**Background**

Survey contractors and mine operators need to map mines, tunnels and plants where there is no satellite signal and little light. We will build them a folding quadcopter that carries a 3D lidar scanner. Crews carry it underground, fly it, and also scan on foot.

The maker has metal cutting, forming, casting, welding, plastics and rubber, printing and electronics at hand, in its own shop or at regular suppliers. It cures no laminates.

**Goals**

- Build 150 a year.
- Carry a 3 kg payload, scanner included, through a 2 g pull-up.
- Hover for 0.3 h with the scanner, at about 850 W, from 21.6 V batteries that suit the crews' chargers.
- Give full thrust of at least 1.4 times the weight at full payload.
- Map to 300 m. The scanner's own housing may hide a cone of at most 100° behind the lidar.
- Let the scanner come off without tools and work in the hand on 14 to 54 V.

**Constraints**

- Take-off mass with scanner: at most 9 kg.
- Open: at most 1,600 mm across the blade tips. Folded without tools, with rotors and legs on: at most 750 mm across and 450 mm high.
- Land at 1.5 m/s with the scanner running, without damage.
- Air up to 45 °C, with dust and damp. Scanner sealed to IP65.
- Losing one battery must not bring it down. The pilot's stop must work without the autopilot.
- The lidar is given: a cylinder of 100 mm diameter, 76 mm long, 0.49 kg, 12 V and 10 W. One end has four M3 threads on 26 x 60 mm and two 3 mm dowel holes 26 mm apart.

## Design

**Rotors, weight and batteries**

The main parts add up to 7.3 kg. With aluminium where others would use laminate, and every small piece counted, I could reach 8.1 kg, so I size rotors and legs for 8.1 kg. Each rotor then hovers at 20 N.

A propeller of 533 mm should need 0.58 N m at 2,600 rpm for that. Four take 4 x 0.58 x 272 = 630 W at the shafts, about 790 W with motor and controller losses, and 850 W with the scanner. Propellers of 400 mm would shrink the aircraft, but shaft power rises as the diameter falls: about 840 W, or 1,110 W in all. The 315 Wh worked out below would then last 0.28 h, short of the 0.3 h even with nothing in reserve, so they lose.

Two packs of twelve 21700 cells, six in series, hold 2 x 21.6 x 7.3 = 315 Wh. Hovering for 0.3 h takes 255 Wh. One large pack would be simpler, but its failure drops the aircraft. Each of mine gives 70 A, of which its XT60 plug carries 60, against the 40 A of hover, and has its own ideal diode on the power board, so neither can drain the other.

At 3,500 rpm a rotor lifts 36 N for 1.05 N m; the bought outrunner peaks at 1.2 N m and is rated at 0.7. The blades are moulded in PA6-GF30, since four of each hand per aircraft make 600 a year from each mould. Each swings on a shoulder screw held on both sides, by the hub and by a cap.

**Arms that fold without unplugging**

Fixed arms would measure 980 mm over the motor pods. Plug-in arms would pack smaller but put a power connector in the open at each root. I hinge them instead, all turning the same way round. A 90° fold leaves about 790 mm over the pods. At 120°, about a pin 12.5 mm beside the arm's line, each motor comes to 295 mm from the centre, which gives 2 x 295 + 63 = 653 mm.

The arm is a 6061 tube, 28 x 1.5 mm. Thrust puts 36 N x 0.27 m = 9.6 N m where it leaves its root, only 12 MPa on a section modulus of 785 mm³. Stiffness sets the size: I estimate a first mode of 70 Hz, while the rotor turns at 43 to 58 Hz. Two bends raise the tube 48 mm. Folded blades can swing over the packs, and this rise puts them at about 370 mm, with the packs' tops at 336 mm.

At the hinge, 36 N x 0.32 m = 11.5 N m becomes about 370 N at each of two ears, on a 6 mm stainless pin. Two nested disc springs of 660 N draw the root against the upper ear. They take out the end play, and their friction, about 1.6 N m, should exceed the motor's 1.2 N m. A thumb latch closes behind a lug 39 mm from the pin and takes 1.2 / 0.039 = 31 N if friction fails.

Brackets, roots and mounts are milled; at this volume they need no tooling. The brackets sit between two laser-cut 2 mm plates, 36 mm apart, and the pair carries the arms' bending as push and pull.

**A head that turns just above the ground**

A fixed lidar sees one band, so I turn the whole unit about an axis square to its own. Its centre stands about 100 mm ahead of the housing's face. The housing's upper corners then hide a cone of about 85°; at 70 mm it would be about 104°. The axis slopes 18° nose down, which takes the head away from the body above it, at the price of ground clearance: 24 mm at the lowest point of its turn.

A frameless motor gives 0.1 N m, 0.2 at peak. If the lidar's mass lies at mid-length, 5 mm off the axis, it asks 0.49 x 9.81 x 0.005 = 0.024 N m; the rest is for seal and bearings. Two 6805 bearings 11 mm apart carry the lidar, 75 mm ahead of the front one: at 2 g, 0.72 N m / 0.011 m = 66 N, plus the lidar's own 10 N at the front one, little for that size. A slip ring passes power and Ethernet, so the head can turn endlessly.

The clearance makes the legs the hardest choice. At 1.5 m/s the aircraft brings 9.1 J plus about 1.2 J of sinking, or 2.6 J a leg. A leg is free for 187 mm and leans 22°. An 8 mm aluminium rod would see about 680 MPa and stay bent. A glass-fibre rod of the same size, at 55 GPa, sees √(6 x 11.1 x 2.6 / 0.187) = 30 N m, or 600 MPa, against about 1,200 MPa. So the legs are the springs: bought solid S-glass rods.

At the socket's face that moment grows to 38 N m. The M10 stud's 8.4 mm relief alone would see 650 MPa, above the 500 MPa at which 7075 yields. A 15 mm collar, drawn tight on the face, therefore shares it. To stay shut it needs about 14 kN of preload, whose tightening torque must be worked out before release.

**A scanner that leaves the aircraft**

Screws would need a tool, so an acetal shoe on the scanner slides from behind into a T-slot. An index pin locks it and a thumb screw takes out the play. The load is 2 x 3 x 9.81 = 59 N, shared by four silicone dampers, with a wire tether behind them. A second supply socket serves hand use.

The housing is sealed, so its heat leaves through metal. The upper shell is milled with 21 fins, and a sealed fan outside blows between them. The lower shell is a curved hull: an investment casting in A356, machined at its seats. Milling it would waste most of a block, and a pressure-casting die would serve only 150 a year. A cord, O-rings, a lip seal and a membrane vent close the housing.

Covers, trays and pack cases are sintered in PA12, which gives hollow and undercut shapes without moulds.

**Harness, build and service**

One 6 mm harness runs inside each arm, with a two-pole power plug at both ends and beside it a small latching plug for the CAN pair, for which the power plug has no pins. Three loose turns in the tube store 57 mm, and folding draws 45 mm. The motor pods are open to the arm, so they drain and their controllers are potted. Motors, packs and payload each have their own CAN bus. The stop switch acts through the radio's own output, which opens both packs.

Build starts on the belly plate: brackets, leg sockets, autopilot, isolator, radio, power board and body shell. Finished arms go on next, then the deck with its plugs, the pack trays and the legs. The scanner is built apart, slid home and plugged in; packs and propellers come last. A broken leg unscrews. Once the pack trays are lifted, an arm comes off with one pin, one latch and its harness plugs; a rear arm first needs the stub antenna under its pin swung aside.

**Verdicts**

- 150 a year: the processes suit it; not costed.
- Payload of 3 kg at 2 g: the mount is sized for 59 N; to be tested. Full thrust gives only 144 / 93 = 1.5 g, so flying 2 g would take 186 N: stronger rotors, unless the buyer means the mount's load alone.
- Hover of 0.3 h at 850 W: met on paper with 255 of 315 Wh; to be flown. Crews' chargers: not shown. The packs fill to 25.2 V through a blade socket, so the buyer must name the chargers; a charging lead isn't in the model yet.
- Thrust: 144 N against 93 N at full payload is 1.5; to be tested. At 45 °C thinner air cuts that to 1.4, the bare limit, so full speed must rise there to about 3,700 rpm, 8 Hz below the arm's mode.
- Mass with the scanner: 7.3 kg estimated, 8.1 kg at the cautious count; to be weighed. A full 3 kg payload would bring that count to 9.5 kg. That misses the limit by 0.5 kg, so the buyer must answer before release: may it take off at 9.5 kg, or will 2.5 kg of payload do? Either is more than the 8.1 kg I sized the legs for, so the drop tests must be done at the mass agreed.
- Open size: met, 1,450 of 1,600 mm. Folded: met, 653 of 750 mm across and about 380 of 450 mm high, blades swung back.
- Range: 300 m by the lidar's rating. Hidden cone: met, about 85° of 100°, though the airframe shades more above and behind.
- Tool-free release: met by pin and thumb screw. Battery loss: 60 A covers hover, about 50 A at 9.5 kg, and a landing; to be tested. On a shared wake line a failing pack could switch the other off, and the aircraft would fall. So each pack has a wake line of its own, and the stop pulls each low through its own diode. The price is that each pack is switched on by its own button, so the autopilot must refuse to take off until both report that they are on. Before release one pack must be made to fail on the bench while the other carries the hover current of a full payload. Independent stop: provided; to be tested.
- Landing at 1.5 m/s: the rods hold by a factor of two on four feet, 1.4 on two. I estimate 15 mm of sink in the legs and 6 in feet and dampers, against 24 mm. That is thin: 9.5 kg would sink about 23 mm, and two feet landing first could sink past 24. So longer legs must be worked out before release; the folded height leaves 70 mm. Where the feet grip, the legs bend less and the shock is harder; drop tests must prove both. On ice or slick mud the turning head may touch above about 1.7 m/s, so there the crew parks it level, with 39 mm clear.
- IP65, dust and damp: to be tested.
- Air of 45 °C and 14 to 54 V: to be tested. The weak corner is 14 V at full load, where I estimate 145 °C at the scanner's inlet diode against a limit of 150. An estimate can miss by more than 5 K, so an ideal diode must take its place.

The other weak spot is the arm's mode, which lies only 12 Hz above the fastest rotor, and 8 Hz at the full speed that air of 45 °C needs. That rests on my estimate of 70 Hz, so the mode must be measured on a mounted arm before the first flight.

design.py (build123d, millimetres) builds the pieces and their assembly, and ends with product, the parts list, where each made piece names the folder of its shop programs. Its other words: bodies: what moves as one, the first standing still; joins: how the copies of a body hold; joints: a tree, each at 0 in the pose drawn; stops: copies that meet at the end of a range; springs: their two ends; cables: drawn only; order: each copy with the way it comes from, and how far; show: about six seconds of the product at work; limbs: a latch, tab or flap that bends as part of its piece; yearly: how many are made in a year; spec: the ratings, loads, sizes and flows of such a product; drives: what moves each axis; tools: tool points with their payload; balances: it walks, flies, swims or balances; tolerances: datums, sizes and fits that matter, by piece. Part 1 of 4:

FILE: design.py
"""Folding quadcopter with a rotating lidar scanner. The nose points to -y."""
import math
from functools import cache

from build123d import *


# ---------------------------------------------------------------- airframe
MOTOR_R = 458.5  # centre to rotor axis
ARM_ANGLES = (225, 315, 45, 135)  # front right, front left, rear left, rear right
ARM_NAMES = ("front right", "front left", "rear left", "rear right")
ROTOR_ANGLES = (121, 145, 73, 75)  # where the blades point
ROTOR_HANDS = (1, -1, 1, -1)  # 1 turns anticlockwise seen from above
ARM_Z = 264
PLATE = 2
BLOCK_W, BLOCK_H = 40, 36
BELLY_Z = ARM_Z - BLOCK_H / 2 - PLATE  # undersides of the two plates
DECK_Z = ARM_Z + BLOCK_H / 2
BODY_HALF, PLATE_HALF, BODY_WALL = 78, 79.5, 2.2
BELLY_TONGUE, DECK_TONGUE = 133, 128
DECK_ROW = [(x, -74) for x in (-44, -30, -16, 16, 30, 44)]
BELLY_ROW = [(x, y) for x in (-74, 74) for y in (-25, 25)]
RIB_SIZE, RIB_PITCH = (92, 2.4, 1.2), 9  # three along each side
MAST_Y, MAST_D, MAST_FOOT, MAST_TOP = -87, 20, 271, 303
MAST_SPIGOT, MAST_FLAT, MAST_SCREW_Z, MAST_SPOT = (12, 14), 4.5, 295, 9  # the flat clocks the compass in the antenna
USB_Z, USB_SLOT, USB_PANEL = 261, (13, 7), (40, 17, 0.6)
HARNESS_D, HARNESS_HOLE, COAX_AT = 6, 16, (11, -6)  # the ways out of the bay
THERMAL_PAD, THERMAL_GAP = 1, 0.8  # each pad is squeezed 20%
POWER_BOARD, POWER_HOLE_D, STANDOFF = (96, 70, 2), 3.2, 8
POWER_HOLES = [(-24, -31), (24, -31), (-43, 30), (43, 30)]
BOARD_TOP = BELLY_Z + STANDOFF + POWER_BOARD[2]
XT60, XT30 = (15.6, 8.2, 16.4, 7.5, 13), (10.2, 5.2, 13.1, 6, 10)  # width, height, from pads to mouth, the plug's nose and grip
SIGNAL = (6, 5, 6, 4.5, 5)  # the same for the CAN pair's plug, which stands upright on the power board
XT_PINS = {XT60: (7.2, 2.7), XT30: (5, 1.9), SIGNAL: (2, 1)}  # pitch, hole
ARM_PADS = [(-16.5, -9), (16.5, -9), (16.5, 9), (-16.5, 9)]  # where the leads meet the power board
SIGNAL_PADS = [(-22, -18), (22, -18), (22, 18), (-22, 18)]  # under the deck's windows
PACK_PADS, PAD_PITCH = [(x, XT60[2] - POWER_BOARD[1] / 2) for x in (-38.5, 38.5)], XT_PINS[XT60][0]
PACK_DATA_PADS = [(-15, -31), (15, -31)]
PAYLOAD_PAD, PILOT_PAD_AT, RADIO_PAD = (43, 0), (0, -29), (18, 30)
PILOT_Y, PILOT_SIZE, PILOT_FOOT = -56, (54, 36, 18), 6  # autopilot
PILOT_HOLES, PILOT_Z = [(-20, 0), (20, 0)], BELLY_Z + PLATE + THERMAL_GAP
RADIO_Y, RADIO_SIZE, RADIO_THREAD = 56, (60, 30, 12), 7
RADIO_HOLES = [(-22, RADIO_Y), (22, RADIO_Y)]
GRIP_AT, GRIP_HOLE, GRIP_FLATS, PAYLOAD_CABLE = (62, 0), 10, 9, 5  # strain relief bushing
TETHER_EYE, TETHER_REACH = 0.8, 13

# ---------------------------------------------------------------- arm hinge: x along the arm from HINGE_R, z from ARM_Z
HINGE_R = 140
FOLD = 120
PIN_Y, PIN_D, EAR_R, EAR_T = 12.5, 6, 7.5, 5
SLOT_H = BLOCK_H - 2 * EAR_T
BRACKET_BACK, STOP_X = -48, -9
BODY_CORNER = HINGE_R + BRACKET_BACK - 0.2
DUCT = (30, 24)  # the harness's way through the bracket
SIDE_WINDOW_X, SIDE_WINDOW = -20.5, (13, 18)
TRAY_SCREW_X = -41
DECK_SCREWS = [(-20, -10), (-20, 10)]
SOCKET_SCREWS = [(TRAY_SCREW_X, 0), (-26, 0)]
BRACKET_DOWEL, BRACKET_HOLE_L = (-36, 10), 9
STUB_AT = (-15, 12)
BUSH_D, BUSH_L, BUSH_FLANGE = 8, 6, 12
TONGUE_H, KNUCKLE_R, FORK_PLAY, FORK_LEAD = SLOT_H - 2, 7, 0.4, 0.8
# Two nested disc springs draw the pin's step, and with it the arm, up against the upper ear with 1,300 N.
# Their friction of 1.6 N m keeps a folded arm where it is, and outdoes a rotor's torque without the latch
PIN_STEP, PIN_THREAD, PIN_END, PIN_SLOT = 8.5, BLOCK_H / 2 + 0.3, BLOCK_H / 2 + 10, (1.5, 1.5)
LOCK_NUT, NUT_COLLAR = (10, 5.2), (9.4, 8, 7)  # ISO 7040: its nylon ring keeps it set when a folding arm drags the pin round
DISC_SPRING, DISC_CONE = (6.2, 12.5, 0.7), 0.07  # DIN 2093; the cone is 0.3 high when free
ROOT_X, ROOT_H, ROOT_SIDES = (8, 23), 33, (-18, 16.5)
SLEEVE_D, SLEEVE_END, SOCKET_FLOOR, GLUE_GAP = 32, 52, 15, 0.1
ROOT_DUCT_D, ROOT_DUCT_Y = 16, -2
LUG_X, LUG_Y, LUG_H, LUG_SLOPE = 15, -29, 9, 4  # the face leans, so that the latch frees as it lifts and drops in over grit
LATCH_NOSE, LATCH_TAKE_UP, LATCH_GAP = LUG_X + 8, 0.5, 0.1  # a set screw in the nose is locked at this gap behind the lug
LATCH_AT, LATCH_H, LATCH_TAIL, LATCH_LIFT = (-18, -26.5), SLOT_H - 0.4, 24, 10
LATCH_WINDOW_X, LATCH_WINDOW_H, LATCH_BORE, CHEEK_Y = -5, 16, 4.03, LATCH_AT[1] - 5
SPRING_X, SPRING_SEAT_D, SPRING_ENDS = -36, 5.5, (-17, -25.5)
SPRING_D, SPRING_WIRE = 5, 0.5
SPRING_L = SPRING_ENDS[0] - SPRING_ENDS[1]

# The arm's first mode lies at about 70 Hz: above the rotor's 43 to 58 turns a second, and under twice these.
TUBE_D, TUBE_WALL, TUBE_RISE, BEND_R, BEND = 28, 1.5, 48, 100, 28
TUBE_PIN, TUBE_PIN_D = 12, 3  # from each end: grooved pins clock root and pod, so that the rotor's axis stands upright
TUBE_START, TUBE_LEAD = HINGE_R + SOCKET_FLOOR, 48
TUBE_SLOPE = (TUBE_RISE - 2 * BEND_R * (1 - math.cos(math.radians(BEND)))) / math.sin(math.radians(BEND))
TUBE_RUN = 2 * BEND_R * math.sin(math.radians(BEND)) + TUBE_SLOPE * math.cos(math.radians(BEND))

# ---------------------------------------------------------------- motor pod: from the middle of the motor's seat
POD_D, POD_H, POD_WALL, POD_DECK = 63, 20, 2, 3
CLAMP_Z, CLAMP_D, CLAMP_X, CLAMP_FLOOR = -17, 32, (-85, -32), -38
POD_Z = ARM_Z + TUBE_RISE - CLAMP_Z
TUBE_TAIL = MOTOR_R + CLAMP_FLOOR - TUBE_START - TUBE_LEAD - TUBE_RUN
CLAMP_SCREWS, CLAMP_LUG = [(-74, -18.5), (-51, -18.5)], (18, 23.5, 14)  # lugs: length, reach, height
CLAMP_SEAT, SLIT, SLIT_SAW, SLIT_END, SLIT_Y = 6, 1.2, 40, -53, -28.5  # the last two: where the saw's centre stops
CLAMP_BORE, CLAMP_FLANK = TUBE_D + 0.1, -CLAMP_D / 2 - 0.5
POD_DUCT_Z, POD_DUCT_D, POD_DUCT_L, LEAD_HOLE_X, LEAD_HOLE_D = -12, 13.5, 12, -20, 10  # the leads pass with their plugs on
MOTOR_SCREW_R = 12.5
MOTOR_SCREWS = [(MOTOR_SCREW_R * math.cos(a), MOTOR_SCREW_R * math.sin(a)) for a in map(math.radians, (45, 135, 225, 315))]
COVER_SCREWS, COVER_T = [(0, -27.5), (0, 27.5)], 2
FIN_ROWS = [(0, -30, -2, 20), (7, -25, -2.5, 18), (16, -18, -3, 16), (34, -12, -4, 14)]  # depth, x from, x to, width
LENS_X, LENS_RIM, LENS_FACE, LENS_H, LENS_WALL = 19.5, (11, 19), (9.5, 17), 7.5, 1.6
LENS_SCREWS = [(0, -10.5), (0, 10.5)]
LAMP_BOARD, LAMP_HOLE_D = (14, 28, 1), 2.4
ESC_X, ESC_SIZE, ESC_FOOT, ESC_SCREWS = 4, (32, 36, 6.7), 4, [(-12, 14.5), (12, -14.5)]
ESC_Z, ESC_MOUTH, ESC_PHASES = -POD_DECK - THERMAL_GAP, (-12, 0, ESC_SIZE[2] + 3.2), (9, -9, -13.5)  # its sockets for the harness and the motor's bullet plugs
POD_THREADS = [(ESC_X + x, -y) for x, y in ESC_SCREWS]
DRAIN_X, DRAIN_D = -8, 2.5  # the pod is open to the arm, so it drains at the fin's tip and its controller is potted
MOTOR_D, MOTOR_H, BELL_SEAM = 57, 31, 23
MOTOR_BEARINGS = (3, 17)

# ---------------------------------------------------------------- propeller: 533 x 178
# A rotor lifts 20 N at 2,600 rpm for 0.58 N m, and 36 N at 3,500 rpm for 1.05 N m: 1.8 times the flying weight.
# At that speed a blade's neck bears 35 MPa, and it pulls 630 N on its screw, whose shoulder stands in hub and cap: 80 MPa of bending.
# Blades are paired by weight to 0.05 g, and each propeller is balanced on a mandrel.
PIVOT_R, BLADE_L, BLADE_SWING, BLADE_EDGE = 21.5, 245, 104, 0.5
HUB_W, HUB_T, HUB_BOSS, CAP_T = 18, 7, 22, 2
SHOULDER_SEAT, SEAT_POSITION = (5.02, 2), 0.05  # the seats of hub and cap lie in zones of this diameter, so that any cap fits any hub
EYE_D, EYE_T, WASHER_T, WAVE_GAP = 16, 4.4, 1, 0.6
HUB_GAP = WASHER_T + EYE_T + WAVE_GAP
HUB_SCREWS, HUB_PILOT = [(-6, 0), (6, 0)], 4.03
BLADE_ROWS = [  # from the pivot: x, chord, thickness, pitch angle, sweep, camber in per cent
    (1, 15, 4.2, 0, 0, 0), (11, 15.5, 4.2, 1, 0, 0), (20, 21, 4.2, 9, 0, 1), (32, 34, 4, 18, -1, 3), (47, 49, 3.7, 22, -2, 5), (67, 58, 3.4, 18, -3, 6),
    (100, 60, 3, 13.5, -3, 6), (140, 57, 2.6, 10.5, -3, 6), (180, 50, 2.2, 8, -3, 6), (212, 41, 1.9, 7, -3, 6), (233, 29, 1.6, 6.5, -4, 5), (BLADE_L, 15, 1.3, 6, -5, 4)]

# ---------------------------------------------------------------- legs: lengths run down the leg from the belly plate
FOOT_R, SPLAY = 232, 22
LEG_TOP_R = FOOT_R - BELLY_Z * math.tan(math.radians(SPLAY))
LEG_REACH = BELLY_Z / math.cos(math.radians(SPLAY))
SOCKET_W, SOCKET_T, SOCKET_BACK, SOCKET_POST, SOCKET_L, SOCKET_D = 16, 5, -41, 26, 31, 15
STUD_D, STUD_PITCH, STUD_L, STUD_RELIEF = 10, 1, 17, (8.4, 2)  # M10 x 1
FERRULE_D, FERRULE_L, FERRULE_DEEP, FERRULE_COLLAR = 12, 45, 40, 6  # the collar bears on the socket's whole face
FERRULE_TAPER, FERRULE_FLATS, FERRULE_MOUTH = (10, 24), (13, 8), (8.8, 3)  # each across and long
STUD_HOLE = STUD_L + 2.5
STUD_DRILL = STUD_HOLE + 3 * STUD_PITCH
LEG_D, LEG_L = 8, 220  # the legs are the landing springs: solid glass-fibre rods, bonded in with toughened epoxy
LEG_START = SOCKET_L + FERRULE_L - FERRULE_DEEP
FOOT_D, FOOT_H, FOOT_FLARE, FOOT_NECK = 21, 24, 9.5, 11
FOOT_GRIP = 0.3  # a foot is pushed on once its leg is tight, and turned until its sole is level

# ---------------------------------------------------------------- packs
PACK_W, PACK_L, PACK_H, PACK_SPLIT, PACK_WALL = 82, 172, 48, 38, 1.6
PACK_X, DOCK_Y, TRAY_T, SLIDE_PLAY = 43.3, -67, 4, 0.3
BUFFER, BUFFER_FITTED, OVERTRAVEL = (56, 7, 5), 3.5, 1.2  # foam, squeezed 30%, holds the packs against their catches
PACK_Y, PACK_Z = DOCK_Y + BUFFER_FITTED, DECK_Z + PLATE + TRAY_T
TRAY_HALF = (87.5, 77)
RAIL_Z, RAIL_LIP, RAIL_END = (2.6, 5.2), 1.8, TRAY_HALF[1] - 4  # above the tray's floor
RAIL_FLARE, RAIL_RAMP = (1.5, 10), (1.7, 12)  # rails and grooves find each other 3 aside, and 3 high while the pack rides on its catch
GROOVE_MOUTH = (2, 1.5, 0.8, 8)  # inward, down, up, length
DOCK_SIZE, DOCK_FOOT, DOCK_SLOT = (24, 12, 9), 36, (20, 9.5)  # the aircraft's blade plug, whose XT60 passes the slot in the deck
DOCKS = [(x, DOCK_Y + DOCK_SIZE[1] / 2) for x in (-PACK_X, PACK_X)]
DOCK_SCREW_X, PACK_SOCKET, BLADE_X, CONTACT_L = 15, (20, 10, 6), 6, 7
DOCK_SCREWS = [(x + side * DOCK_SCREW_X, y) for x, y in DOCKS for side in (-1, 1)]
BUTTON_Y, BUTTON_D, BUTTON_L = 16, 12, 11
PLUG_Y = DOCK_SIZE[1] - BUFFER_FITTED + OVERTRAVEL
CATCH_X, CATCH_W, CATCH_T, CATCH_H, CATCH_LIFT = 19, 24, 2.4, 2.6, 7.5
CATCH_ROOT, CATCH_Y, CATCH_STOP = TRAY_HALF[1] + 3, PACK_Y + PACK_L, (4, 20)  # the stop's thickness and depth
CELL_D, CELL_PITCH, CELL_Y = 21.2, 21.5, 39

# ---------------------------------------------------------------- isolator and quick release
DAMPERS, DAMPER_D, DAMPER_H = [(x, y) for x in (-34, 34) for y in (-67, 8)], 13, 15
ISOLATOR_Z = BELLY_Z - DAMPER_H - PLATE
RELEASE_Y, RECEIVER_L, RECEIVER_W, RECEIVER_H = -30, 56, 54, 14.5
RECEIVER_SCREWS = [(x, y) for x in (-22, 22) for y in (-20, 20)]
TEE_W, TEE_NECK, TEE_MOUTH, TEE_Z, TEE_PLAY = 34, 24, 25, (215.5, 222.5), 0.15
TEE_END, TEE_LEAD, TEE_CORNERS = 3, 2, (11.2, 5.2)  # the slot is shut at the front, so that the scanner goes in one way round only
RELEASE_STROKE, THUMB_D, THUMB_L = 60, 5, 16  # the thumb screw clamps the shoe against the far flank
PLUNGER_Z, PLUNGER_TRAVEL, PLUNGER_HOLE = 219, 4, (4.4, 5.5)
SHOE_STOP, SHOE_SEAT, SHOE_SCREWS, SHOE_WASHER = 4, 5, [(0, -16), (0, 16)], (4.3, 9, 0.8)

# ---------------------------------------------------------------- scanner housing: z from the seam between the shells
SEAM_Z = 190
SHELL_HALF, SHELL_Y, SHELL_CORNER, SHELL_WALL, SHELL_RIM = 65, (-71.5, 150), 10, 1.6, 3.2
TAIL_LEAN = 28
HULL_ROWS = [(-75, -58, -79, 22), (155, -26, -28, 47)]  # y, z of the chine, z and half width of the keel
SHELL_SCREWS = [(x, y) for x in (-56, 56) for y in (-52, 45, 130)]
LID_H, LID_LAND, LID_BEVEL, LID_ROOF = 16, 4, 4.4, 1.5
LID_STEPS = ((4, 6), (6, LID_H - LID_ROOF))  # the room inside: inset, height
PAD_X, PAD_Y, PAD_SIZE, PAD_H, PAD_BEVEL = 46.5, -42, (27, 46), 5, 1.5
PLINTH, PLINTH_THREAD = (54, 18), 7.2  # under the shoe, deep enough for blind threads
SHOE_Z = SEAM_Z + LID_H + PAD_H
FINS, FIN_PITCH, FIN_T, FIN_Y, FIN_H, GALLERY = 21, 4.2, 1.2, (15, 138), 6, 14
FIN_HALF = ((FINS - 1) * FIN_PITCH + FIN_T) / 2
FAN_Y, FAN_SIDE, FAN_T, FAN_BORE, FAN_HUB = 96, 50, 10, 47.2, 25
HOOD_WALL, HOOD_PLAY, HOOD_SCREWS, HOOD_THREAD = 1.2, 0.25, [(-49, 104), (49, 104)], 5.6
FAN_LEAD_AT, FAN_LEAD_HOLE, FAN_LEAD = (49, 60), 6, 1.6
CORD_D, CORD_INSET, GROOVE = 1.5, 1.9, (2, 1.15)
SCREW_RING, SCREW_RING_SEAT = (3.5, 1), (5.8, 0.75)  # an O-ring round each housing screw, squeezed 25%
BOSS_Z, BOSS_THREAD, SHOE_BOSS_Z = 7, 5.4, 10
MAIN_BOARD, MAIN_Y = (92, 62, 1.6), -22
MAIN_PLUGS = {"supply": (-28, 25), "computer": (6, 25), "lidar": (28, -24), "motor": (-26, -24), "encoder": (2, -24), "fan": (41, 3)}
CONVERTER_SCREW, BOSS_D = (-4, -16), 6.8  # it draws the board against the converter's pad
MAIN_HOLES = [(x, y) for x in (-41, 41) for y in (-26, 26)] + [CONVERTER_SCREW]
# Through a pad of 3 W/(m K), a land on the roof takes the heat of the board's converter and inlet diodes. Its tongue lies between the plugs' pins
LAND_AT, LAND_SIZE, LAND_TONGUE, LAND_CORNER = (-12.5, -12), (35, 18), (15, 9), 3
COMPUTER_Y, COMPUTER_SIZE = 80, (84, 74)
COMPUTER_HOLES = [(x, y) for x in (-37, 37) for y in (-32, 32)]
CHIP, SPREADER, SPREADER_Z = 40, 54, 12.5  # the roof is thicker over the computer's chip
PORT_DROP, PORT_WINDOW, PANEL_SIZE, PANEL_T = 17.5, (80, 17, 4), (90, 26), 1.5
PORT_SOCKETS, USB_X, VENT_X, WIFI_X = (30, 15), -1, -14, -29

# ---------------------------------------------------------------- head: z forward along its axis from the lidar's centre, x along the lidar
HEAD_AT, DROOP = (0, -145, 95), 18
LIDAR_D, LIDAR_X, WINDOW_X = 100, (-43, 33), (-38, 17)
LIDAR_SCREWS, LIDAR_DOWELS = [(y, z) for y in (-13, 13) for z in (-30, 30)], [(-13, 0), (13, 0)]
DIAMOND_D, DIAMOND_LAND, DIAMOND_WAIST = 2.97, 0.8, 2.2  # the second pin only clocks the lidar, and takes up 0.05 in the holes' distance
HEAD_HALF, CAP_D, CAP_H, CUP_D, CUP_X = 47.5, 108, 11, 112, 16
CARRIER_W, CARRIER_T, CARRIER_Z, CARRIER_TIP = 40, 4, (-61, -54), 38
CARRIER_HOLES, CARRIER_HOLE_D = [(0, 0), (0, -42)], 14
CAP_SCREWS, CAP_EAR, CAP_THREAD = [(-12, -57.5), (12, -57.5)], 5, 6.5
CUP_SCREWS, CUP_BOSS = [(0, -20), (0, 20)], 4.5
FLANGE_D, FLANGE_T, FLANGE_R, SPIGOT_D = 40, 5, 16, 20
FLANGE_SCREWS = [(FLANGE_R * math.cos(a), FLANGE_R * math.sin(a)) for a in map(math.radians, (45, 135, 225, 315))]
NOSE_D, NOSE_LIP, NOSE_FRONT, NOSE_SEAT, NOSE_BACK = 48, -63, -67, -100, -115
NOSE_FLANGE, NOSE_SCREW_R = (62, 3), 27.3
NOSE_SCREWS = [(NOSE_SCREW_R * math.cos(a), NOSE_SCREW_R * math.sin(a)) for a in map(math.radians, (45, 135, 225, 315))]
NOSE_SPOT = NOSE_FLANGE[0] + 1
NOSE_WALL, RING_Z, RING_GROOVE = 5.5, -102.8, (45.6, 2)
NOSE_BOSS, NOSE_THREAD = 3, 5.8  # the threads lie outside the O-ring, so they end blind in ribs
BEARING, BEARING_Z = (25, 37, 7), (-79, -90)  # 6805; their rear faces
JOURNAL = BEARING[0] - 0.03  # the shaft slides in by hand; compound retains the front ring, and the rear one follows its spring
SEAL_D, SEAL_Z = 28, -71.5
NUT_D, NUT_Z, NUT_THREAD = 31, (-95.5, -91), 24
STATOR_D, STATOR_Z, ROTOR_BORE, ROTOR_Z = 40, -100, 17, -98
ENCODER_Z, ENCODER_BORE, SHAFT_END, SHAFT_BORE = -114, 14, -116.5, 8
BACK_Z, BACK_SCREW_R, BACK_THREAD, BACK_LEAD_D = (-122, -119), 22, 6, 4.5
BACK_SCREWS = [(BACK_SCREW_R * math.cos(a), BACK_SCREW_R * math.sin(a)) for a in map(math.radians, (90, 210, 330))]
SLIP_SCREWS, BACK_LEADS = [(-9.5, 0), (9.5, 0)], [(-16, 0), (0, 15.5)]
SLIP_ROTOR_D, COUPLING_L, COUPLING_SQUEEZE = 6, 5.5, 0.15  # a silicone sleeve turns the slip ring and shuts the shaft's bore

UP = (Align.CENTER, Align.CENTER, Align.MIN)
DOWN = (Align.CENTER, Align.CENTER, Align.MAX)
X, Y, Z = Vector(1, 0, 0), Vector(0, 1, 0), Vector(0, 0, 1)
CLEAR, COUNTERSINK, COUNTERBORE = {2: 2.2, 2.5: 2.7, 3: 3.4, 4: 4.5}, {3: 6.8, 4: 9}, {3: 6.5, 4: 8}  # ISO 273, ISO 10642, ISO 4762
BLIND, LEAD_IN = 7.5, 0.5  # usual depth of a blind thread; chamfer at a socket's mouth
PRESS = 0.02  # seats of dowels and bearings are so much under size
PITCH = {2: 0.4, 2.5: 0.45, 3: 0.5, 4: 0.7, 5: 0.8, 6: 1, 8: 1.25}
HEAD_PLANE = Plane(Location(HEAD_AT, (90 + DROOP, 0, 0)))
NOSE_PLANE = Plane(Pos(0, 0, -SEAM_Z) * HEAD_PLANE.location)  # the same, in the shells' coordinates
PORT_PLANE = Plane(Pos(0, SHELL_Y[1], 0) * Rot(-90 - TAIL_LEAN, 0, 0) * Pos(0, PORT_DROP, 0))


# ================================================================ features that many pieces share
def outline(*corners):
    """A polygon; a third number rounds that corner."""
    with BuildSketch() as sketch:
        Polygon(*[c[:2] for c in corners], align=None)
        for x, y, radius in (c for c in corners if len(c) == 3):
            fillet(sketch.vertices().sort_by_distance((x, y, 0))[0], radius)
    return sketch.sketch


def flatted(d, flats):
    with BuildSketch() as sketch:
        Circle(d / 2)
        Rectangle(2 * d, flats, mode=Mode.INTERSECT)
    return sketch.sketch


def keyed_spigot(d):
    with BuildSketch() as sketch:
        Circle(d / 2)
        with Locations((MAST_FLAT, 0)):
            Rectangle(d, d, align=(Align.MIN, Align.CENTER), mode=Mode.SUBTRACT)
    return sketch.sketch


def hole(at, along, d, depth):
    with Locations(Plane(at, z_dir=along)):
        Cylinder(d / 2, depth, align=UP, mode=Mode.SUBTRACT)


def drill_depth(d, depth):
    """The tap drill goes three pitches past a blind thread."""
    return depth + 3 * PITCH[d]


def blind_thread(at, along, d, depth):
    hole(at, along, d, depth)
    hole(at, along, d - PITCH[d], drill_depth(d, depth))


def lead_in(at, along, d):
    with Locations(Plane(at, z_dir=along)):
        Cone(d / 2 + LEAD_IN, d / 2, LEAD_IN, align=UP, mode=Mode.SUBTRACT)


def countersunk(at, along, d, depth):
    """A clearance hole for an ISO 10642 screw."""
    clear, head = CLEAR[d], COUNTERSINK[d]
    hole(at, along, clear, depth)
    with Locations(Plane(at, z_dir=along)):
        Cone(head / 2, clear / 2, (head - clear) / 2, align=UP, mode=Mode.SUBTRACT)


def turned(*profile):
    """Revolves (diameter, z) corners about z."""
    with BuildSketch(Plane.XZ) as section:
        Polygon(*[(d / 2, z) for d, z in profile], align=None)
    revolve(section.sketch, axis=Axis.Z)


def on_arm(angle, x, y=0):
    """Where a point of a hinge lies in plan."""
    point = Vector(HINGE_R + x, y).rotate(Axis.Z, angle)
    return point.X, point.Y


def tangent(point, centre, radius, side):
    away = Vector(point) - Vector(centre)
    touch = Vector(centre) + away.normalized().rotate(Axis.Z, side * math.degrees(math.acos(radius / away.length))) * radius
    return touch.X, touch.Y


# ================================================================ body
def chassis_outline(tongue):
    root = PLATE_HALF * math.sqrt(2) - BLOCK_W / 2
    corners = [(root, -BLOCK_W / 2, 8), (tongue, -BLOCK_W / 2, 3), (tongue, BLOCK_W / 2, 3), (root, BLOCK_W / 2, 8)]
    return outline(*[(*on_arm(angle, r - HINGE_R, y), radius) for angle in sorted(ARM_ANGLES) for r, y, radius in corners])


BELLY_DOWELS = [on_arm(angle, *BRACKET_DOWEL) for angle in ARM_ANGLES]


def make_belly_plate():
    with BuildPart() as plate:
        with BuildSketch():
            add(chassis_outline(BELLY_TONGUE))
            for d, places in (
                (4.5, [on_arm(angle, *at) for angle in ARM_ANGLES for at in SOCKET_SCREWS]),
                (5.4, [on_arm(angle, *STUB_AT) for angle in ARM_ANGLES[2:]]),
                (3, BELLY_DOWELS),
                (3.4, BELLY_ROW + DAMPERS + RADIO_HOLES + [(x, PILOT_Y + y) for x, y in PILOT_HOLES]),
                (4.2, POWER_HOLES),
            ):
                with Locations(*places):
                    Circle(d / 2, mode=Mode.SUBTRACT)
            with Locations(GRIP_AT):
                add(flatted(GRIP_HOLE, GRIP_FLATS), mode=Mode.SUBTRACT)
        extrude(amount=PLATE)
    return plate.part


def make_deck_plate():
    with BuildPart() as plate:
        with BuildSketch():
            add(chassis_outline(DECK_TONGUE))
            with Locations((0, MAST_Y)):
                Circle(MAST_D / 2 + 0.5, mode=Mode.SUBTRACT)
            with Locations(*[on_arm(angle, *at) for angle in ARM_ANGLES for at in DECK_SCREWS + [(TRAY_SCREW_X, 0)]]):
                Circle(2.25, mode=Mode.SUBTRACT)
            with Locations(*DECK_ROW, *DOCK_SCREWS):
                Circle(1.7, mode=Mode.SUBTRACT)
            with Locations(*DOCKS):
                RectangleRounded(*DOCK_SLOT, 2, mode=Mode.SUBTRACT)  # pack leads
            with GridLocations(58, 50, 2, 2):
                RectangleRounded(46, 38, 10, mode=Mode.SUBTRACT)  # fingers reach the plugs here until the tray shuts them
        extrude(amount=PLATE)
    return plate.part


def make_body_shell():
    floor = BELLY_Z + PLATE
    foot, top, (spigot, deep) = MAST_FOOT - floor, MAST_TOP - floor, MAST_SPIGOT
    stop = PACK_Z - CATCH_T - (CATCH_Y - CATCH_ROOT) * math.tan(math.radians(CATCH_LIFT)) - floor
    with BuildPart() as shell:
        with BuildSketch() as plan:
            Rectangle(2 * BODY_HALF, 2 * BODY_HALF)
            Rectangle(2 * BODY_CORNER, 2 * BODY_CORNER, rotation=45, mode=Mode.INTERSECT)
            offset(plan.sketch, -BODY_WALL, mode=Mode.SUBTRACT)
        extrude(amount=BLOCK_H)
        with Locations(*[(x, y, BLOCK_H) for x, y in DECK_ROW]):
            Cylinder(3.2, 11, align=DOWN)
        with Locations(*BELLY_ROW):
            Cylinder(3.2, 11, align=UP)
        with Locations((0, MAST_Y, foot)):
            Cylinder(MAST_D / 2, top - foot, align=UP)
        fillet(shell.edges().filter_by(GeomType.CIRCLE).filter_by(lambda e: abs(e.radius - MAST_D / 2) < 0.01).sort_by(Axis.Z)[0], 0.8)
        with Locations((0, -BODY_HALF - 1.5, foot + 1)):
            Box(13, 5, BLOCK_H - foot - 1, align=UP)
        for side in (-1, 1):
            with BuildSketch(Plane((side * BODY_HALF, 0, BLOCK_H / 2), x_dir=Y, z_dir=side * X)):
                with GridLocations(1, RIB_PITCH, 1, 3):
                    SlotOverall(*RIB_SIZE[:2])
            extrude(amount=RIB_SIZE[2])
            with BuildSketch(Plane.YZ.offset(side * CATCH_X)):  # gussets that stop the packs' catches
                Polygon((BODY_HALF - 1, stop), (BODY_HALF - 1, stop - CATCH_STOP[1]), (CATCH_Y, stop - 3), (CATCH_Y, stop), align=None)
            extrude(amount=CATCH_STOP[0] / 2, both=True)
        with BuildSketch(Plane.XY.offset(top)):
            with Locations((0, MAST_Y)):
                add(keyed_spigot(spigot + 0.3))
        extrude(amount=-deep - 0.5, mode=Mode.SUBTRACT)
        hole((0, MAST_Y, top), -Z, 2 * MAST_FLAT - 0.4, top - foot - 2)
        hole((MAST_SPOT, MAST_Y, MAST_SCREW_Z - floor), X, COUNTERBORE[3], 2)
        hole((MAST_SPOT, MAST_Y, MAST_SCREW_Z - floor), -X, CLEAR[3], MAST_SPOT)
        with BuildSketch(Plane.XZ.offset(-MAST_Y)):
            with Locations((0, foot + 6)):
                SlotOverall(8, 6)  # antenna lead
        extrude(amount=-14, mode=Mode.SUBTRACT)
        for x, y in DECK_ROW:
            hole((x, y, BLOCK_H), -Z, 2.3, 9.5)
        for x, y in BELLY_ROW:
            hole((x, y, 0), Z, 2.3, 9.5)
        for k, angle in enumerate(ARM_ANGLES):
            for d, (y, z) in [(HARNESS_HOLE, (0, 0)), (2.5, COAX_AT)][:1 + k // 2]:  # the rear antennas' leads are sealed in with silicone
                hole((*on_arm(angle, BRACKET_BACK, y), BLOCK_H / 2 + z), -X.rotate(Axis.Z, angle), d, BODY_WALL + 1)
        with BuildSketch(Plane.XZ.offset(BODY_HALF)):
            with Locations((0, USB_Z - floor)):
                RectangleRounded(*USB_PANEL[:2], 2)
        extrude(amount=-USB_PANEL[2], mode=Mode.SUBTRACT)
        with BuildSketch(Plane.XZ.offset(BODY_HALF)):
            with Locations((0, USB_Z - floor)):
                SlotOverall(*USB_SLOT)  # USB-C plug's body
        extrude(amount=-BODY_WALL, mode=Mode.SUBTRACT)
    return shell.part


def circuit_board(size, holes, d):
    with BuildPart() as board:
        with BuildSketch():
            RectangleRounded(size[0], size[1], 2)
            with Locations(*holes):
                Circle(d / 2, mode=Mode.SUBTRACT)
        extrude(amount=size[2])
    return board.part


def make_power_board():
    with BuildPart() as board:
        add(circuit_board(POWER_BOARD, POWER_HOLES, POWER_HOLE_D))
        for kind, places, grid in ((XT60, PACK_PADS, (2, 1)), (XT30, ARM_PADS, (1, 2)), (SIGNAL, SIGNAL_PADS, (2, 1))):
            pitch, d = XT_PINS[kind]
            with Locations(*places):
                with GridLocations(pitch, pitch, *grid):
                    Cylinder(d / 2, POWER_BOARD[2], align=UP, mode=Mode.SUBTRACT)
    return board.part


def make_lamp_board():
    return circuit_board(LAMP_BOARD, LENS_SCREWS, LAMP_HOLE_D)


def make_scanner_board():
    return circuit_board(MAIN_BOARD, MAIN_HOLES, CLEAR[2.5])


def pad(length, width, thickness, feet=(), foot=0):
    with BuildPart() as sheet:
        with BuildSketch():
            RectangleRounded(length, width, 2)
            for at in feet:
                with Locations(at):
                    Circle(foot / 2 + 0.3, mode=Mode.SUBTRACT)
        extrude(amount=thickness)
    return sheet.part


def make_autopilot_pad():
    return pad(PILOT_SIZE[0] - 4, PILOT_SIZE[1] - 4, THERMAL_PAD, PILOT_HOLES, PILOT_FOOT)  # leads 10 W into the belly plate: 30 K over the air


def make_pack_buffer():
    return pad(*BUFFER)


def make_controller_pad():
    return pad(*ESC_SIZE[:2], THERMAL_PAD, ESC_SCREWS, ESC_FOOT)


def make_computer_pad():
    return pad(CHIP, CHIP, THERMAL_PAD)


def converter_land():
    """As it lies on the scanner board."""
    with BuildSketch() as land:
        with Locations(LAND_AT):
            Rectangle(*LAND_SIZE)
            with Locations((0, -(LAND_SIZE[1] + LAND_TONGUE[1]) / 2)):
                Rectangle(*LAND_TONGUE)
        fillet(land.vertices(), LAND_CORNER)
    return land.sketch


def make_converter_pad():
    plan = converter_land()
    with BuildPart() as sheet:
        with BuildSketch():
            add(plan)
            with Locations(CONVERTER_SCREW):
                Circle(BOSS_D / 2 + 0.3, mode=Mode.SUBTRACT)
        extrude(amount=THERMAL_PAD)
    return sheet.part


# ================================================================ arm
FORK = (-SLOT_H / 2 - FORK_PLAY, SLOT_H / 2)


def make_hinge_bracket():
    side = BLOCK_W / 2
    with BuildPart() as bracket:
        with BuildSketch():
            add(outline((BRACKET_BACK, -side), (-34, -side, 5.5), (-26, CHEEK_Y, 5), (-10, CHEEK_Y, 8),
                        (EAR_R, -side - 2, 3), (EAR_R, side, EAR_R), (BRACKET_BACK, side)))
        extrude(amount=BLOCK_H / 2, both=True)
        with BuildSketch(Plane.XZ):
            low, high = FORK
            Polygon((STOP_X, low), (EAR_R - FORK_LEAD, low), (EAR_R + 1, low - FORK_LEAD - 1), (EAR_R + 1, high + FORK_LEAD + 1), (EAR_R - FORK_LEAD, high), (STOP_X, high), align=None)
        extrude(amount=BLOCK_W, both=True, mode=Mode.SUBTRACT)
        with Locations((0, -side)):
            Box(120, 20, SLOT_H, align=(Align.CENTER, Align.MAX, Align.CENTER), mode=Mode.SUBTRACT)
        with BuildSketch(Plane.YZ.offset(BRACKET_BACK)):
            RectangleRounded(*DUCT, 5.5)
        extrude(amount=STOP_X - BRACKET_BACK, mode=Mode.SUBTRACT)
        with BuildSketch(Plane.XZ):
            with Locations((SIDE_WINDOW_X, 0)):
                RectangleRounded(*SIDE_WINDOW, 5.2)
        extrude(amount=side, both=True, mode=Mode.SUBTRACT)
        hole((0, PIN_Y, BLOCK_H / 2), -Z, PIN_D, EAR_T)
        hole((0, PIN_Y, -BLOCK_H / 2), Z, PIN_STEP, EAR_T)
        hole((*LATCH_AT, BLOCK_H / 2), -Z, 4 - PRESS, BLOCK_H)
        for x, y in DECK_SCREWS + [(TRAY_SCREW_X, 0)]:
            hole((x, y, BLOCK_H / 2), -Z, 4, BRACKET_HOLE_L)
        for x, y in SOCKET_SCREWS:
            hole((x, y, -BLOCK_H / 2), Z, 4, BRACKET_HOLE_L)
        hole((*STUB_AT, -BLOCK_H / 2), Z, 5, 11)
        hole((*BRACKET_DOWEL, -BLOCK_H / 2), Z, 3 - PRESS, BRACKET_HOLE_L)
        hole((SPRING_X, -side - 5, 0), Y, SPRING_SEAT_D, SPRING_ENDS[0] + side + 5)
    return bracket.part


def lug_face(y):
    return LUG_X + (y - LATCH_AT[1]) * math.tan(math.radians(LUG_SLOPE))


def make_arm_root():
    (back, front), (near, far), pin = ROOT_X, ROOT_SIDES, (0, PIN_Y)
    sin, cos = math.sin(math.radians(FOLD)), math.cos(math.radians(FOLD))
    bevel = [((EAR_R - (far - PIN_Y) * cos) / sin, far), (back, PIN_Y + (EAR_R - back * sin) / cos)]  # lies on the bracket's side when folded
    with BuildPart() as root:
        with BuildSketch():
            add(outline((STOP_X, near), (front, near), (front, far), (*bevel[0], 6), tangent(bevel[0], pin, KNUCKLE_R, 1),
                        tangent((STOP_X, 3), pin, KNUCKLE_R, -1), (STOP_X, 3)))
            with Locations(pin):
                Circle(KNUCKLE_R)
        extrude(amount=TONGUE_H / 2, both=True)
        with BuildSketch():
            Polygon((back, near), (front, near), (front, far), *bevel, align=None)
        extrude(amount=ROOT_H / 2, both=True)
        with BuildSketch():  # the lug pushes the latch's nose aside as the arm swings home
            add(outline((-6, 0), (-6, near), (1, near, 5.2), (LUG_X - 4, LUG_Y, 1), (lug_face(LUG_Y), LUG_Y, 0.8), (lug_face(near), near, 5.2), (front - 1, near), (front - 1, 0)))
        extrude(amount=LUG_H / 2, both=True)
        with Locations(Plane.YZ.offset(front)):
            Cylinder(SLEEVE_D / 2, SLEEVE_END - front, align=UP)
        hole((SLEEVE_END, 0, 0), -X, TUBE_D + 2 * GLUE_GAP, SLEEVE_END - SOCKET_FLOOR)
        chamfer(root.faces().sort_by(Axis.X)[-1].edges(), LEAD_IN)
        hole((STOP_X, ROOT_DUCT_Y, 0), X, ROOT_DUCT_D, SOCKET_FLOOR - STOP_X)
        hole((*pin, TONGUE_H / 2), -Z, BUSH_D, TONGUE_H)
        hole((SOCKET_FLOOR + TUBE_PIN, 0, SLEEVE_D / 2), -Z, TUBE_PIN_D, 6)
    return root.part


def make_latch():
    x, y = LATCH_AT
    side, lift = -BLOCK_W / 2, math.radians(LATCH_LIFT)
    tail = y + (side - y - LATCH_TAIL * math.sin(lift)) / math.cos(lift)  # meets the bracket at full lift
    with BuildPart() as latch:
        with BuildSketch():
            add(outline((x - LATCH_TAIL, tail), (x - LATCH_TAIL, y - 2, 1.5), (x, y - 4.2, 10), (LATCH_NOSE, y - 3, 1), (LATCH_NOSE, y + 3, 1),
                        (-6, y + 3, 3.2), (-10, side), (-13, side), (x + 1, y + 4, 3.2)))
        extrude(amount=LATCH_H / 2, both=True)
        with BuildSketch(Plane.XZ):
            with Locations((LATCH_WINDOW_X, 0)):
                RectangleRounded(LUG_X + LATCH_TAKE_UP - LATCH_WINDOW_X, LATCH_WINDOW_H, 3.2, align=(Align.MIN, Align.CENTER))
        extrude(amount=40, mode=Mode.SUBTRACT)
        hole((LATCH_NOSE, y, 0), -X, 3, LATCH_NOSE - LUG_X)  # the set screw lies on dead centre, so that the arm's pull cannot lift the latch
        hole((x, y, LATCH_H / 2), -Z, LATCH_BORE, LATCH_H)
        hole((SPRING_X, SPRING_ENDS[1], 0), Y, SPRING_SEAT_D, 5)
    return latch.part


def make_latch_spring():
    with BuildPart() as spring:
        Cylinder(SPRING_D / 2, SPRING_L, align=UP)
        Cylinder(SPRING_D / 2 - SPRING_WIRE, SPRING_L, align=UP, mode=Mode.SUBTRACT)
    return spring.part


HINGE_PIN_D, PIN_STEP_D = PIN_D - 0.03, PIN_STEP - 0.03
HINGE_PIN = [(PIN_D - 1.4, PIN_END), (PIN_D, PIN_END - 0.7), (PIN_D, PIN_THREAD - 1.5), (HINGE_PIN_D, PIN_THREAD - 2), (HINGE_PIN_D, -SLOT_H / 2),
             (PIN_STEP_D - 0.6, -SLOT_H / 2), (PIN_STEP_D, -SLOT_H / 2 - 0.3), (PIN_STEP_D, -BLOCK_H / 2)]


def make_hinge_pin():
    with BuildPart() as pin:
        turned((0, PIN_END), *HINGE_PIN, (0, -BLOCK_H / 2))
        with Locations((0, 0, -BLOCK_H / 2)):
            Box(PIN_STEP + 2, *PIN_SLOT, align=UP, mode=Mode.SUBTRACT)  # a screwdriver holds it while the nut is set
    return pin.part


@cache
def tube_line():
    with BuildLine(Plane.XZ) as path:
        lead = Line((0, 0), (TUBE_LEAD, 0))
        up = JernArc(lead @ 1, (1, 0), BEND_R, BEND)
        slope = PolarLine((up @ 1), TUBE_SLOPE, BEND)
        level = TangentArc(slope @ 1, (TUBE_LEAD + TUBE_RUN, TUBE_RISE), tangent=slope % 1)
        Line(level @ 1, (TUBE_LEAD + TUBE_RUN + TUBE_TAIL, TUBE_RISE))
    return path.wire()


def make_arm_tube():
    end = TUBE_LEAD + TUBE_RUN + TUBE_TAIL
    with BuildPart() as tube:
        with BuildSketch(Plane.YZ):
            Circle(TUBE_D / 2)
            Circle(TUBE_D / 2 - TUBE_WALL, mode=Mode.SUBTRACT)
        sweep(path=tube_line())
        chamfer([max(face.edges(), key=lambda e: e.length) for face in tube.faces().filter_by(Plane.YZ)], LEAD_IN)
        for x, z in ((TUBE_PIN, 0), (end - TUBE_PIN, TUBE_RISE)):
            hole((x, 0, z + TUBE_D / 2), -Z, TUBE_PIN_D + 0.1, 4)
    return tube.part


def make_motor_mount():
    (end, root), (lug, reach, high), half = CLAMP_X, CLAMP_LUG, CLAMP_D / 2
    with BuildPart() as mount:
        with BuildSketch(Plane.YZ.offset(end)):
            with Locations((0, CLAMP_Z)):
                Circle(half)
            top, bottom = (-reach, CLAMP_Z + high / 2), (-reach, CLAMP_Z - high / 2)
            Polygon(top, bottom, tangent(bottom, (0, CLAMP_Z), half, 1), tangent(top, (0, CLAMP_Z), half, -1), align=None)
        extrude(amount=root - end)
        with BuildSketch(Plane.XY.offset(1)):  # leaves two lugs
            (first, _), (second, _), flank = *CLAMP_SCREWS, CLAMP_FLANK
            add(outline((first + lug / 2, -30), (second - lug / 2, -30), (second - lug / 2, flank, 2.49), (first + lug / 2, flank, 2.49)))
            add(outline((second + lug / 2, -30), (root, -30), (root, flank), (second + lug / 2, flank, 5.2)))
        extrude(amount=-40, mode=Mode.SUBTRACT)
        with BuildSketch() as plan:
            Circle(POD_D / 2)
            Polygon((root, flank), (0, flank), (0, half), (root, half), align=None)
            fillet([v for v in plan.vertices() if root + 1 < v.X < -1], 5.5)
        extrude(amount=-POD_H)
        with BuildSketch(Plane.XY.offset(-POD_DECK)) as room:
            Circle(POD_D / 2 - POD_WALL)
            with Locations(*COVER_SCREWS):
                Circle(3.5, mode=Mode.SUBTRACT)
            fillet([v for v in room.vertices() if abs(v.Y) > 20 and abs(v.X) > 1], 5.2)
        extrude(amount=POD_DECK - POD_H, mode=Mode.SUBTRACT)
        hole((end, 0, CLAMP_Z), X, CLAMP_BORE, CLAMP_FLOOR - end)
        lead_in((end, 0, CLAMP_Z), X, CLAMP_BORE)
        hole((CLAMP_FLOOR - TUBE_PIN, 0, CLAMP_Z + half), -Z, TUBE_PIN_D, 6)
        hole((CLAMP_FLOOR, 0, POD_DUCT_Z), X, POD_DUCT_D, POD_DUCT_L)
        with BuildSketch(Plane.XY.offset(CLAMP_Z)):  # the slit runs out in the saw's arc
            with Locations(((end + SLIT_END) / 2, SLIT_Y)):
                SlotCenterToCenter(SLIT_END - end, SLIT_SAW)
        extrude(amount=SLIT / 2, both=True, mode=Mode.SUBTRACT)
        for x, y in CLAMP_SCREWS:
            hole((x, y, 0), -Z, COUNTERBORE[3], -CLAMP_Z - CLAMP_SEAT)
            hole((x, y, 0), -Z, CLEAR[3], -CLAMP_Z)
            hole((x, y, CLAMP_Z), -Z, 3, half)
        for x, y in MOTOR_SCREWS:
            countersunk((x, y, -POD_DECK), Z, 3, POD_DECK)
        for x, y in COVER_SCREWS:
            blind_thread((x, y, -POD_H), Z, 2.5, BLIND)
        for x, y in POD_THREADS:
            hole((x, y, 0), -Z, 2, POD_DECK)
        hole((LEAD_HOLE_X, 0, 0), -Z, LEAD_HOLE_D, POD_DECK)
    return mount.part


def make_pod_cover():
    with BuildPart() as cover:
        Cylinder(POD_D / 2, COVER_T, align=DOWN)
        chamfer(cover.edges().sort_by(Axis.Z)[0], 0.8)
        with BuildSketch():  # pilot in the pod's mouth
            Circle(POD_D / 2 - POD_WALL - 0.25)
            Circle(POD_D / 2 - POD_WALL - 1.5, mode=Mode.SUBTRACT)
            Rectangle(POD_D, 34, mode=Mode.SUBTRACT)
            Rectangle(22, POD_D, mode=Mode.SUBTRACT)
        extrude(amount=1.5)
        for wall, mode in ((0, Mode.ADD), (1.6, Mode.SUBTRACT)):
            for depth, x0, x1, width in FIN_ROWS:
                z = -COVER_T - depth + (COVER_T * bool(wall) + 0.5 if depth == 0 else wall)
                with BuildSketch(Plane.XY.offset(z)):
                    with Locations(((x0 + x1) / 2 + 1 * (depth == 0), 0)):
                        RectangleRounded(x1 - x0 - 2 * wall, width - 2 * wall, 3 - wall)
            loft(mode=mode)
        with BuildSketch():
            with Locations(*COVER_SCREWS):
                Circle(1.45)
            with Locations((LENS_X, 0)):
                RectangleRounded(LAMP_BOARD[0] - 1, 15.5, 1.5)
                with Locations(*LENS_SCREWS):
                    Circle(1.25)
        extrude(amount=-COVER_T, mode=Mode.SUBTRACT)
        hole((DRAIN_X, 0, -COVER_T - FIN_ROWS[-1][0]), Z, DRAIN_D, 3)
    return cover.part


def lens_skin(wall):
    with BuildPart() as skin:
        for z, (a, b) in ((0, LENS_RIM), (wall - LENS_H, LENS_FACE)):
            with BuildSketch(Plane.XY.offset(z)):
                Ellipse(a - wall, b - wall)
        loft()
        fillet(skin.faces().sort_by(Axis.Z)[0].edges(), 2.4 - wall)
    return skin.part

def make_lens():
    with BuildPart() as lens:
        add(lens_skin(0))
        add(lens_skin(LENS_WALL), mode=Mode.SUBTRACT)
        with Locations(*LENS_SCREWS):
            Cone(2.3, 2.15, LENS_H - 1, align=DOWN)
            Cylinder(0.875, LENS_H - 1.6, align=DOWN, mode=Mode.SUBTRACT)
    return lens.part


# ================================================================ propeller
def hub_outline():
    with BuildSketch() as plan:
        SlotCenterToCenter(2 * PIVOT_R, HUB_W)
    return plan.sketch


def make_hub():
    with BuildPart() as hub:
        extrude(hub_outline(), HUB_T)
        Box(HUB_BOSS, HUB_W, HUB_T + HUB_GAP, align=UP)
        for x, y, d in [(0, 0, HUB_PILOT), (-PIVOT_R, 0, 4), (PIVOT_R, 0, 4), *[(*at, CLEAR[3]) for at in HUB_SCREWS]]:
            hole((x, y, 0), Z, d, HUB_T + HUB_GAP)
        for x in (-PIVOT_R, PIVOT_R):
            hole((x, 0, HUB_T), -Z, *SHOULDER_SEAT)
    return hub.part


def make_hub_cap():
    with BuildPart() as cap:
        with BuildSketch():
            add(hub_outline())
            with Locations(*HUB_SCREWS):
                Circle(1.7, mode=Mode.SUBTRACT)
            with GridLocations(2 * PIVOT_R, 1, 2, 1):
                Circle(SHOULDER_SEAT[0] / 2, mode=Mode.SUBTRACT)
        extrude(amount=CAP_T)
    return cap.part


def mean_line(row, along):
    """A point of a section's arched middle line: 'along' is -1 at the trailing edge and 1 at the leading edge, which lies at +y."""
    x, chord, _, pitch, sweep_back, camber = row
    y = chord / 2 * along + sweep_back
    return Vector(x, y, y * math.tan(math.radians(pitch)) + camber / 100 * chord * (1 - along ** 2))


def aerofoil(row):
    """The neck is a plain oval; further out the section is fullest behind its leading edge, and both edges are rounded so that they fill."""
    thickness, wing, points = row[2], row[5] / 6, []
    for k in range(32):
        turn = math.radians(11.25 * k - 90)
        along, across = math.cos(turn), math.sin(turn)
        half = BLADE_EDGE * math.tanh(8 * across) + (thickness / 2 - BLADE_EDGE) * across * (1 + 0.5 * wing * along)
        points.append(mean_line(row, along) + Z * half)
    return Face(Wire([Edge.make_spline(points, periodic=True, parameters=list(range(33)))]))


def make_blade_ccw():
    with BuildPart() as blade:
        loft([aerofoil(row) for row in BLADE_ROWS])
        Cylinder(EYE_D / 2, EYE_T)
        Cylinder(2.6, EYE_T, mode=Mode.SUBTRACT)
    return blade.part


def make_blade_cw():
    with BuildPart() as blade:
        add(make_blade_ccw())
        mirror(about=Plane.XZ, mode=Mode.REPLACE)
    return blade.part


# ================================================================ legs
LEVEL = Plane(Rot(0, SPLAY, 0))  # the aircraft's axes, seen from a piece that leans with the leg


def make_leg_socket():
    sin, cos, half = math.sin(math.radians(SPLAY)), math.cos(math.radians(SPLAY)), SOCKET_W / 2
    crook = (SOCKET_T - half * sin) / cos
    post = [(down * sin + out * cos, out * sin - down * cos) for down, out in ((SOCKET_POST, half), (SOCKET_POST, -half), (crook, -half))]
    with BuildPart() as socket:
        with BuildSketch(Plane(LEVEL.origin, x_dir=LEVEL.x_dir, z_dir=-Y)):
            add(outline((SOCKET_BACK, 0), (SOCKET_BACK, -SOCKET_T, 2), (*post[2], 9), post[1], post[0], (half / cos, 0)))
        extrude(amount=half, both=True)
        with Locations((0, 0, -SOCKET_POST)):
            Cylinder(SOCKET_D / 2, SOCKET_L - SOCKET_POST, align=DOWN)
        hole((0, 0, -SOCKET_L), Z, STUD_D, STUD_HOLE)
        hole((0, 0, -SOCKET_L), Z, STUD_D - STUD_PITCH, STUD_DRILL)
        for x, y in SOCKET_SCREWS:
            hole(LEVEL.from_local_coords((HINGE_R + x - LEG_TOP_R, y, 0)), -LEVEL.z_dir, CLEAR[4], SOCKET_T)
    return socket.part


LEG_STUD = [(STUD_RELIEF[0], STUD_L), (STUD_D, STUD_L - 0.8), (STUD_D, STUD_RELIEF[1]), STUD_RELIEF, (STUD_RELIEF[0], 0)]
LEG_END = [(SOCKET_D, 0), (SOCKET_D, -FERRULE_COLLAR), (FERRULE_D, -FERRULE_FLATS[1]), (FERRULE_D, FERRULE_TAPER[1] - FERRULE_L), (FERRULE_TAPER[0], -FERRULE_L)]
LEG_BORE = [(FERRULE_MOUTH[0], -FERRULE_L), (LEG_D + 2 * GLUE_GAP, FERRULE_MOUTH[1] - FERRULE_L), (LEG_D + 2 * GLUE_GAP, FERRULE_DEEP - FERRULE_L)]  # the bell mouth spares the fibres


def make_leg_end():
    flats, long = FERRULE_FLATS
    with BuildPart() as end:
        turned((0, STUD_L), *LEG_STUD, *LEG_END, *LEG_BORE, (0, FERRULE_DEEP - FERRULE_L))
        with Locations((0, -flats / 2 - 1), (0, flats / 2 + 1)):
            Box(SOCKET_D, 2, long, align=DOWN, mode=Mode.SUBTRACT)  # for a spanner
    return end.part


def make_leg():
    with BuildPart() as leg:
        Cylinder(LEG_D / 2, LEG_L, align=DOWN)
    return leg.part


def make_foot():
    with BuildPart() as foot:
        for plane, d in ((LEVEL, FOOT_D), (Plane(Pos(0, 0, 2.5) * LEVEL.location), FOOT_D - 1), (Plane.XY.offset(FOOT_FLARE), FOOT_NECK + 2)):
            with BuildSketch(plane):
                Circle(d / 2)
        loft(ruled=True)
        with Locations((0, 0, FOOT_FLARE)):
            Cone(FOOT_NECK / 2 + 1, FOOT_NECK / 2, FOOT_H - FOOT_FLARE, align=UP)
        hole((0, 0, FOOT_H), -Z, LEG_D - FOOT_GRIP, LEG_START + LEG_L + FOOT_H - LEG_REACH)
    return foot.part


# ================================================================ packs
@cache
def pack_bay():
    """The floor and rails under both packs, which are printed as a front and a rear half."""
    wide, long = TRAY_HALF
    with BuildPart() as tray:
        with BuildSketch():
            add(outline((-wide, -long, 3), (-60, -long, 2), (-54, DOCK_Y - 3, 2), (54, DOCK_Y - 3, 2), (60, -long, 2), (wide, -long, 3), (wide, long, 3), (-wide, long, 3)))
            with Locations((-PACK_X, DOCK_Y), (PACK_X, DOCK_Y)):
                Rectangle(DOCK_FOOT + 2 * SLIDE_PLAY, DOCK_SIZE[1] + SLIDE_PLAY, align=(Align.CENTER, Align.MIN), mode=Mode.SUBTRACT)
                Rectangle(PACK_SOCKET[0], DOCK_SIZE[1] + CONTACT_L + SLIDE_PLAY, align=(Align.CENTER, Align.MIN), mode=Mode.SUBTRACT)
        extrude(amount=TRAY_T)
        with BuildSketch(Plane.XY.offset(TRAY_T)):
            with Locations(*[(x, y) for x in (-PACK_X, PACK_X) for y in (-27, 33)]):
                RectangleRounded(62, 46, 8)
        extrude(amount=1.2 - TRAY_T, mode=Mode.SUBTRACT)
        with BuildSketch(Plane.XZ.offset(-DOCK_Y)):  # rails: their lips run in the packs' grooves
            with Locations((0, TRAY_T)):
                Rectangle(2 * wide, RAIL_Z[1], align=(Align.CENTER, Align.MIN))
            with Locations((-PACK_X, TRAY_T), (PACK_X, TRAY_T)):
                Rectangle(PACK_W + 2 * SLIDE_PLAY, RAIL_Z[0], align=(Align.CENTER, Align.MIN), mode=Mode.SUBTRACT)
                Rectangle(PACK_W - 2 * RAIL_LIP, RAIL_Z[1], align=(Align.CENTER, Align.MIN), mode=Mode.SUBTRACT)
        extrude(amount=DOCK_Y - RAIL_END)
        (flare, flared), (ramp, ramped), channel, lip = RAIL_FLARE, RAIL_RAMP, PACK_W / 2 + SLIDE_PLAY, TRAY_T + RAIL_Z[0]
        for x in (-PACK_X, PACK_X):
            with BuildSketch(Plane.XY.offset(TRAY_T)):
                with Locations((x, RAIL_END)):
                    Polygon((channel + flare, 0), (-channel - flare, 0), (RAIL_LIP - PACK_W / 2, -flared), (PACK_W / 2 - RAIL_LIP, -flared), align=None)
            extrude(amount=RAIL_Z[1], mode=Mode.SUBTRACT)
            with BuildSketch(Plane.YZ.offset(x)):
                with Locations((RAIL_END, lip)):
                    Polygon((0, 0), (0, ramp), (-flared, ramp), (-flared - ramped, 0), align=None)
            extrude(amount=channel, both=True, mode=Mode.SUBTRACT)
        with Locations((0, DOCK_Y, TRAY_T)):
            Box(108, 3, 12, align=(Align.CENTER, Align.MAX, Align.MIN))
        with BuildSketch(Plane.YZ) as catch:  # a thumb on the tab lets the pack go
            low, face = TRAY_T - CATCH_T, CATCH_Y
            Polygon((long - 1, low), (face + 14, low), (face + 14, TRAY_T), (face + 7, TRAY_T), (face + 1.5, TRAY_T + CATCH_H),
                    (face, TRAY_T + CATCH_H), (face, TRAY_T), (long - 1, TRAY_T), align=None)
        tongue = extrude(amount=CATCH_W / 2, both=True, mode=Mode.PRIVATE)
        with Locations((-CATCH_X, 0), (CATCH_X, 0)):
            add(tongue)
        for angle in ARM_ANGLES:
            countersunk((*on_arm(angle, TRAY_SCREW_X), TRAY_T), -Z, 4, TRAY_T)
    return tray.part


def make_pack_dock():
    with BuildPart() as dock:
        add(pack_bay())
        split(bisect_by=Plane.XZ.offset(0.1), keep=Keep.TOP)
    return dock.part


def make_pack_tray():
    with BuildPart() as tray:
        add(pack_bay())
        split(bisect_by=Plane.XZ.offset(-0.1), keep=Keep.BOTTOM)
    return tray.part


def make_pack_case():
    front = (Align.CENTER, Align.MIN, Align.MIN)
    with BuildPart() as case:
        with BuildSketch():
            RectangleRounded(PACK_W, PACK_L, 4, align=(Align.CENTER, Align.MIN))
        extrude(amount=PACK_SPLIT)
        for width, z in ((PACK_W - 9, PACK_WALL), (PACK_W - 2 * PACK_WALL, RAIL_Z[1] + 2)):
            with BuildSketch(Plane.XY.offset(z)):
                with Locations((0, 3.2)):
                    RectangleRounded(width, PACK_L - 3.2 - PACK_WALL, 2.4, align=(Align.CENTER, Align.MIN))
            extrude(amount=PACK_SPLIT, mode=Mode.SUBTRACT)
        Box(DOCK_SIZE[0] + 5, PLUG_Y + 4, DOCK_SIZE[2] + 3, align=front)
        Box(DOCK_SIZE[0] + 1.6, PLUG_Y, DOCK_SIZE[2] + 1, align=front, mode=Mode.SUBTRACT)
        with Locations((0, PLUG_Y, PACK_WALL)):
            Box(PACK_SOCKET[0] + 0.2, 6, PACK_SOCKET[2] + 0.2, align=front, mode=Mode.SUBTRACT)  # the socket's seat
        deep, low, high = RAIL_LIP + SLIDE_PLAY, RAIL_Z[0] - SLIDE_PLAY, RAIL_Z[1] + SLIDE_PLAY
        for x in (-PACK_W / 2, PACK_W / 2):
            for inward, down, up, y in ((*GROOVE_MOUTH[:3], 0), (0, 0, 0, GROOVE_MOUTH[3]), (0, 0, 0, PACK_L)):
                with BuildSketch(Plane.XZ.offset(-y)):
                    with Locations((x, low - down)):
                        Rectangle(2 * (deep + inward), high + up - low + down, align=(Align.CENTER, Align.MIN))
            loft(ruled=True, mode=Mode.SUBTRACT)
        with BuildSketch(Plane.XZ):
            with Locations((0, 29)):
                RectangleRounded(PACK_W - 10, 13, 3)  # finger grip
        extrude(amount=-1.8, mode=Mode.SUBTRACT)
    return case.part
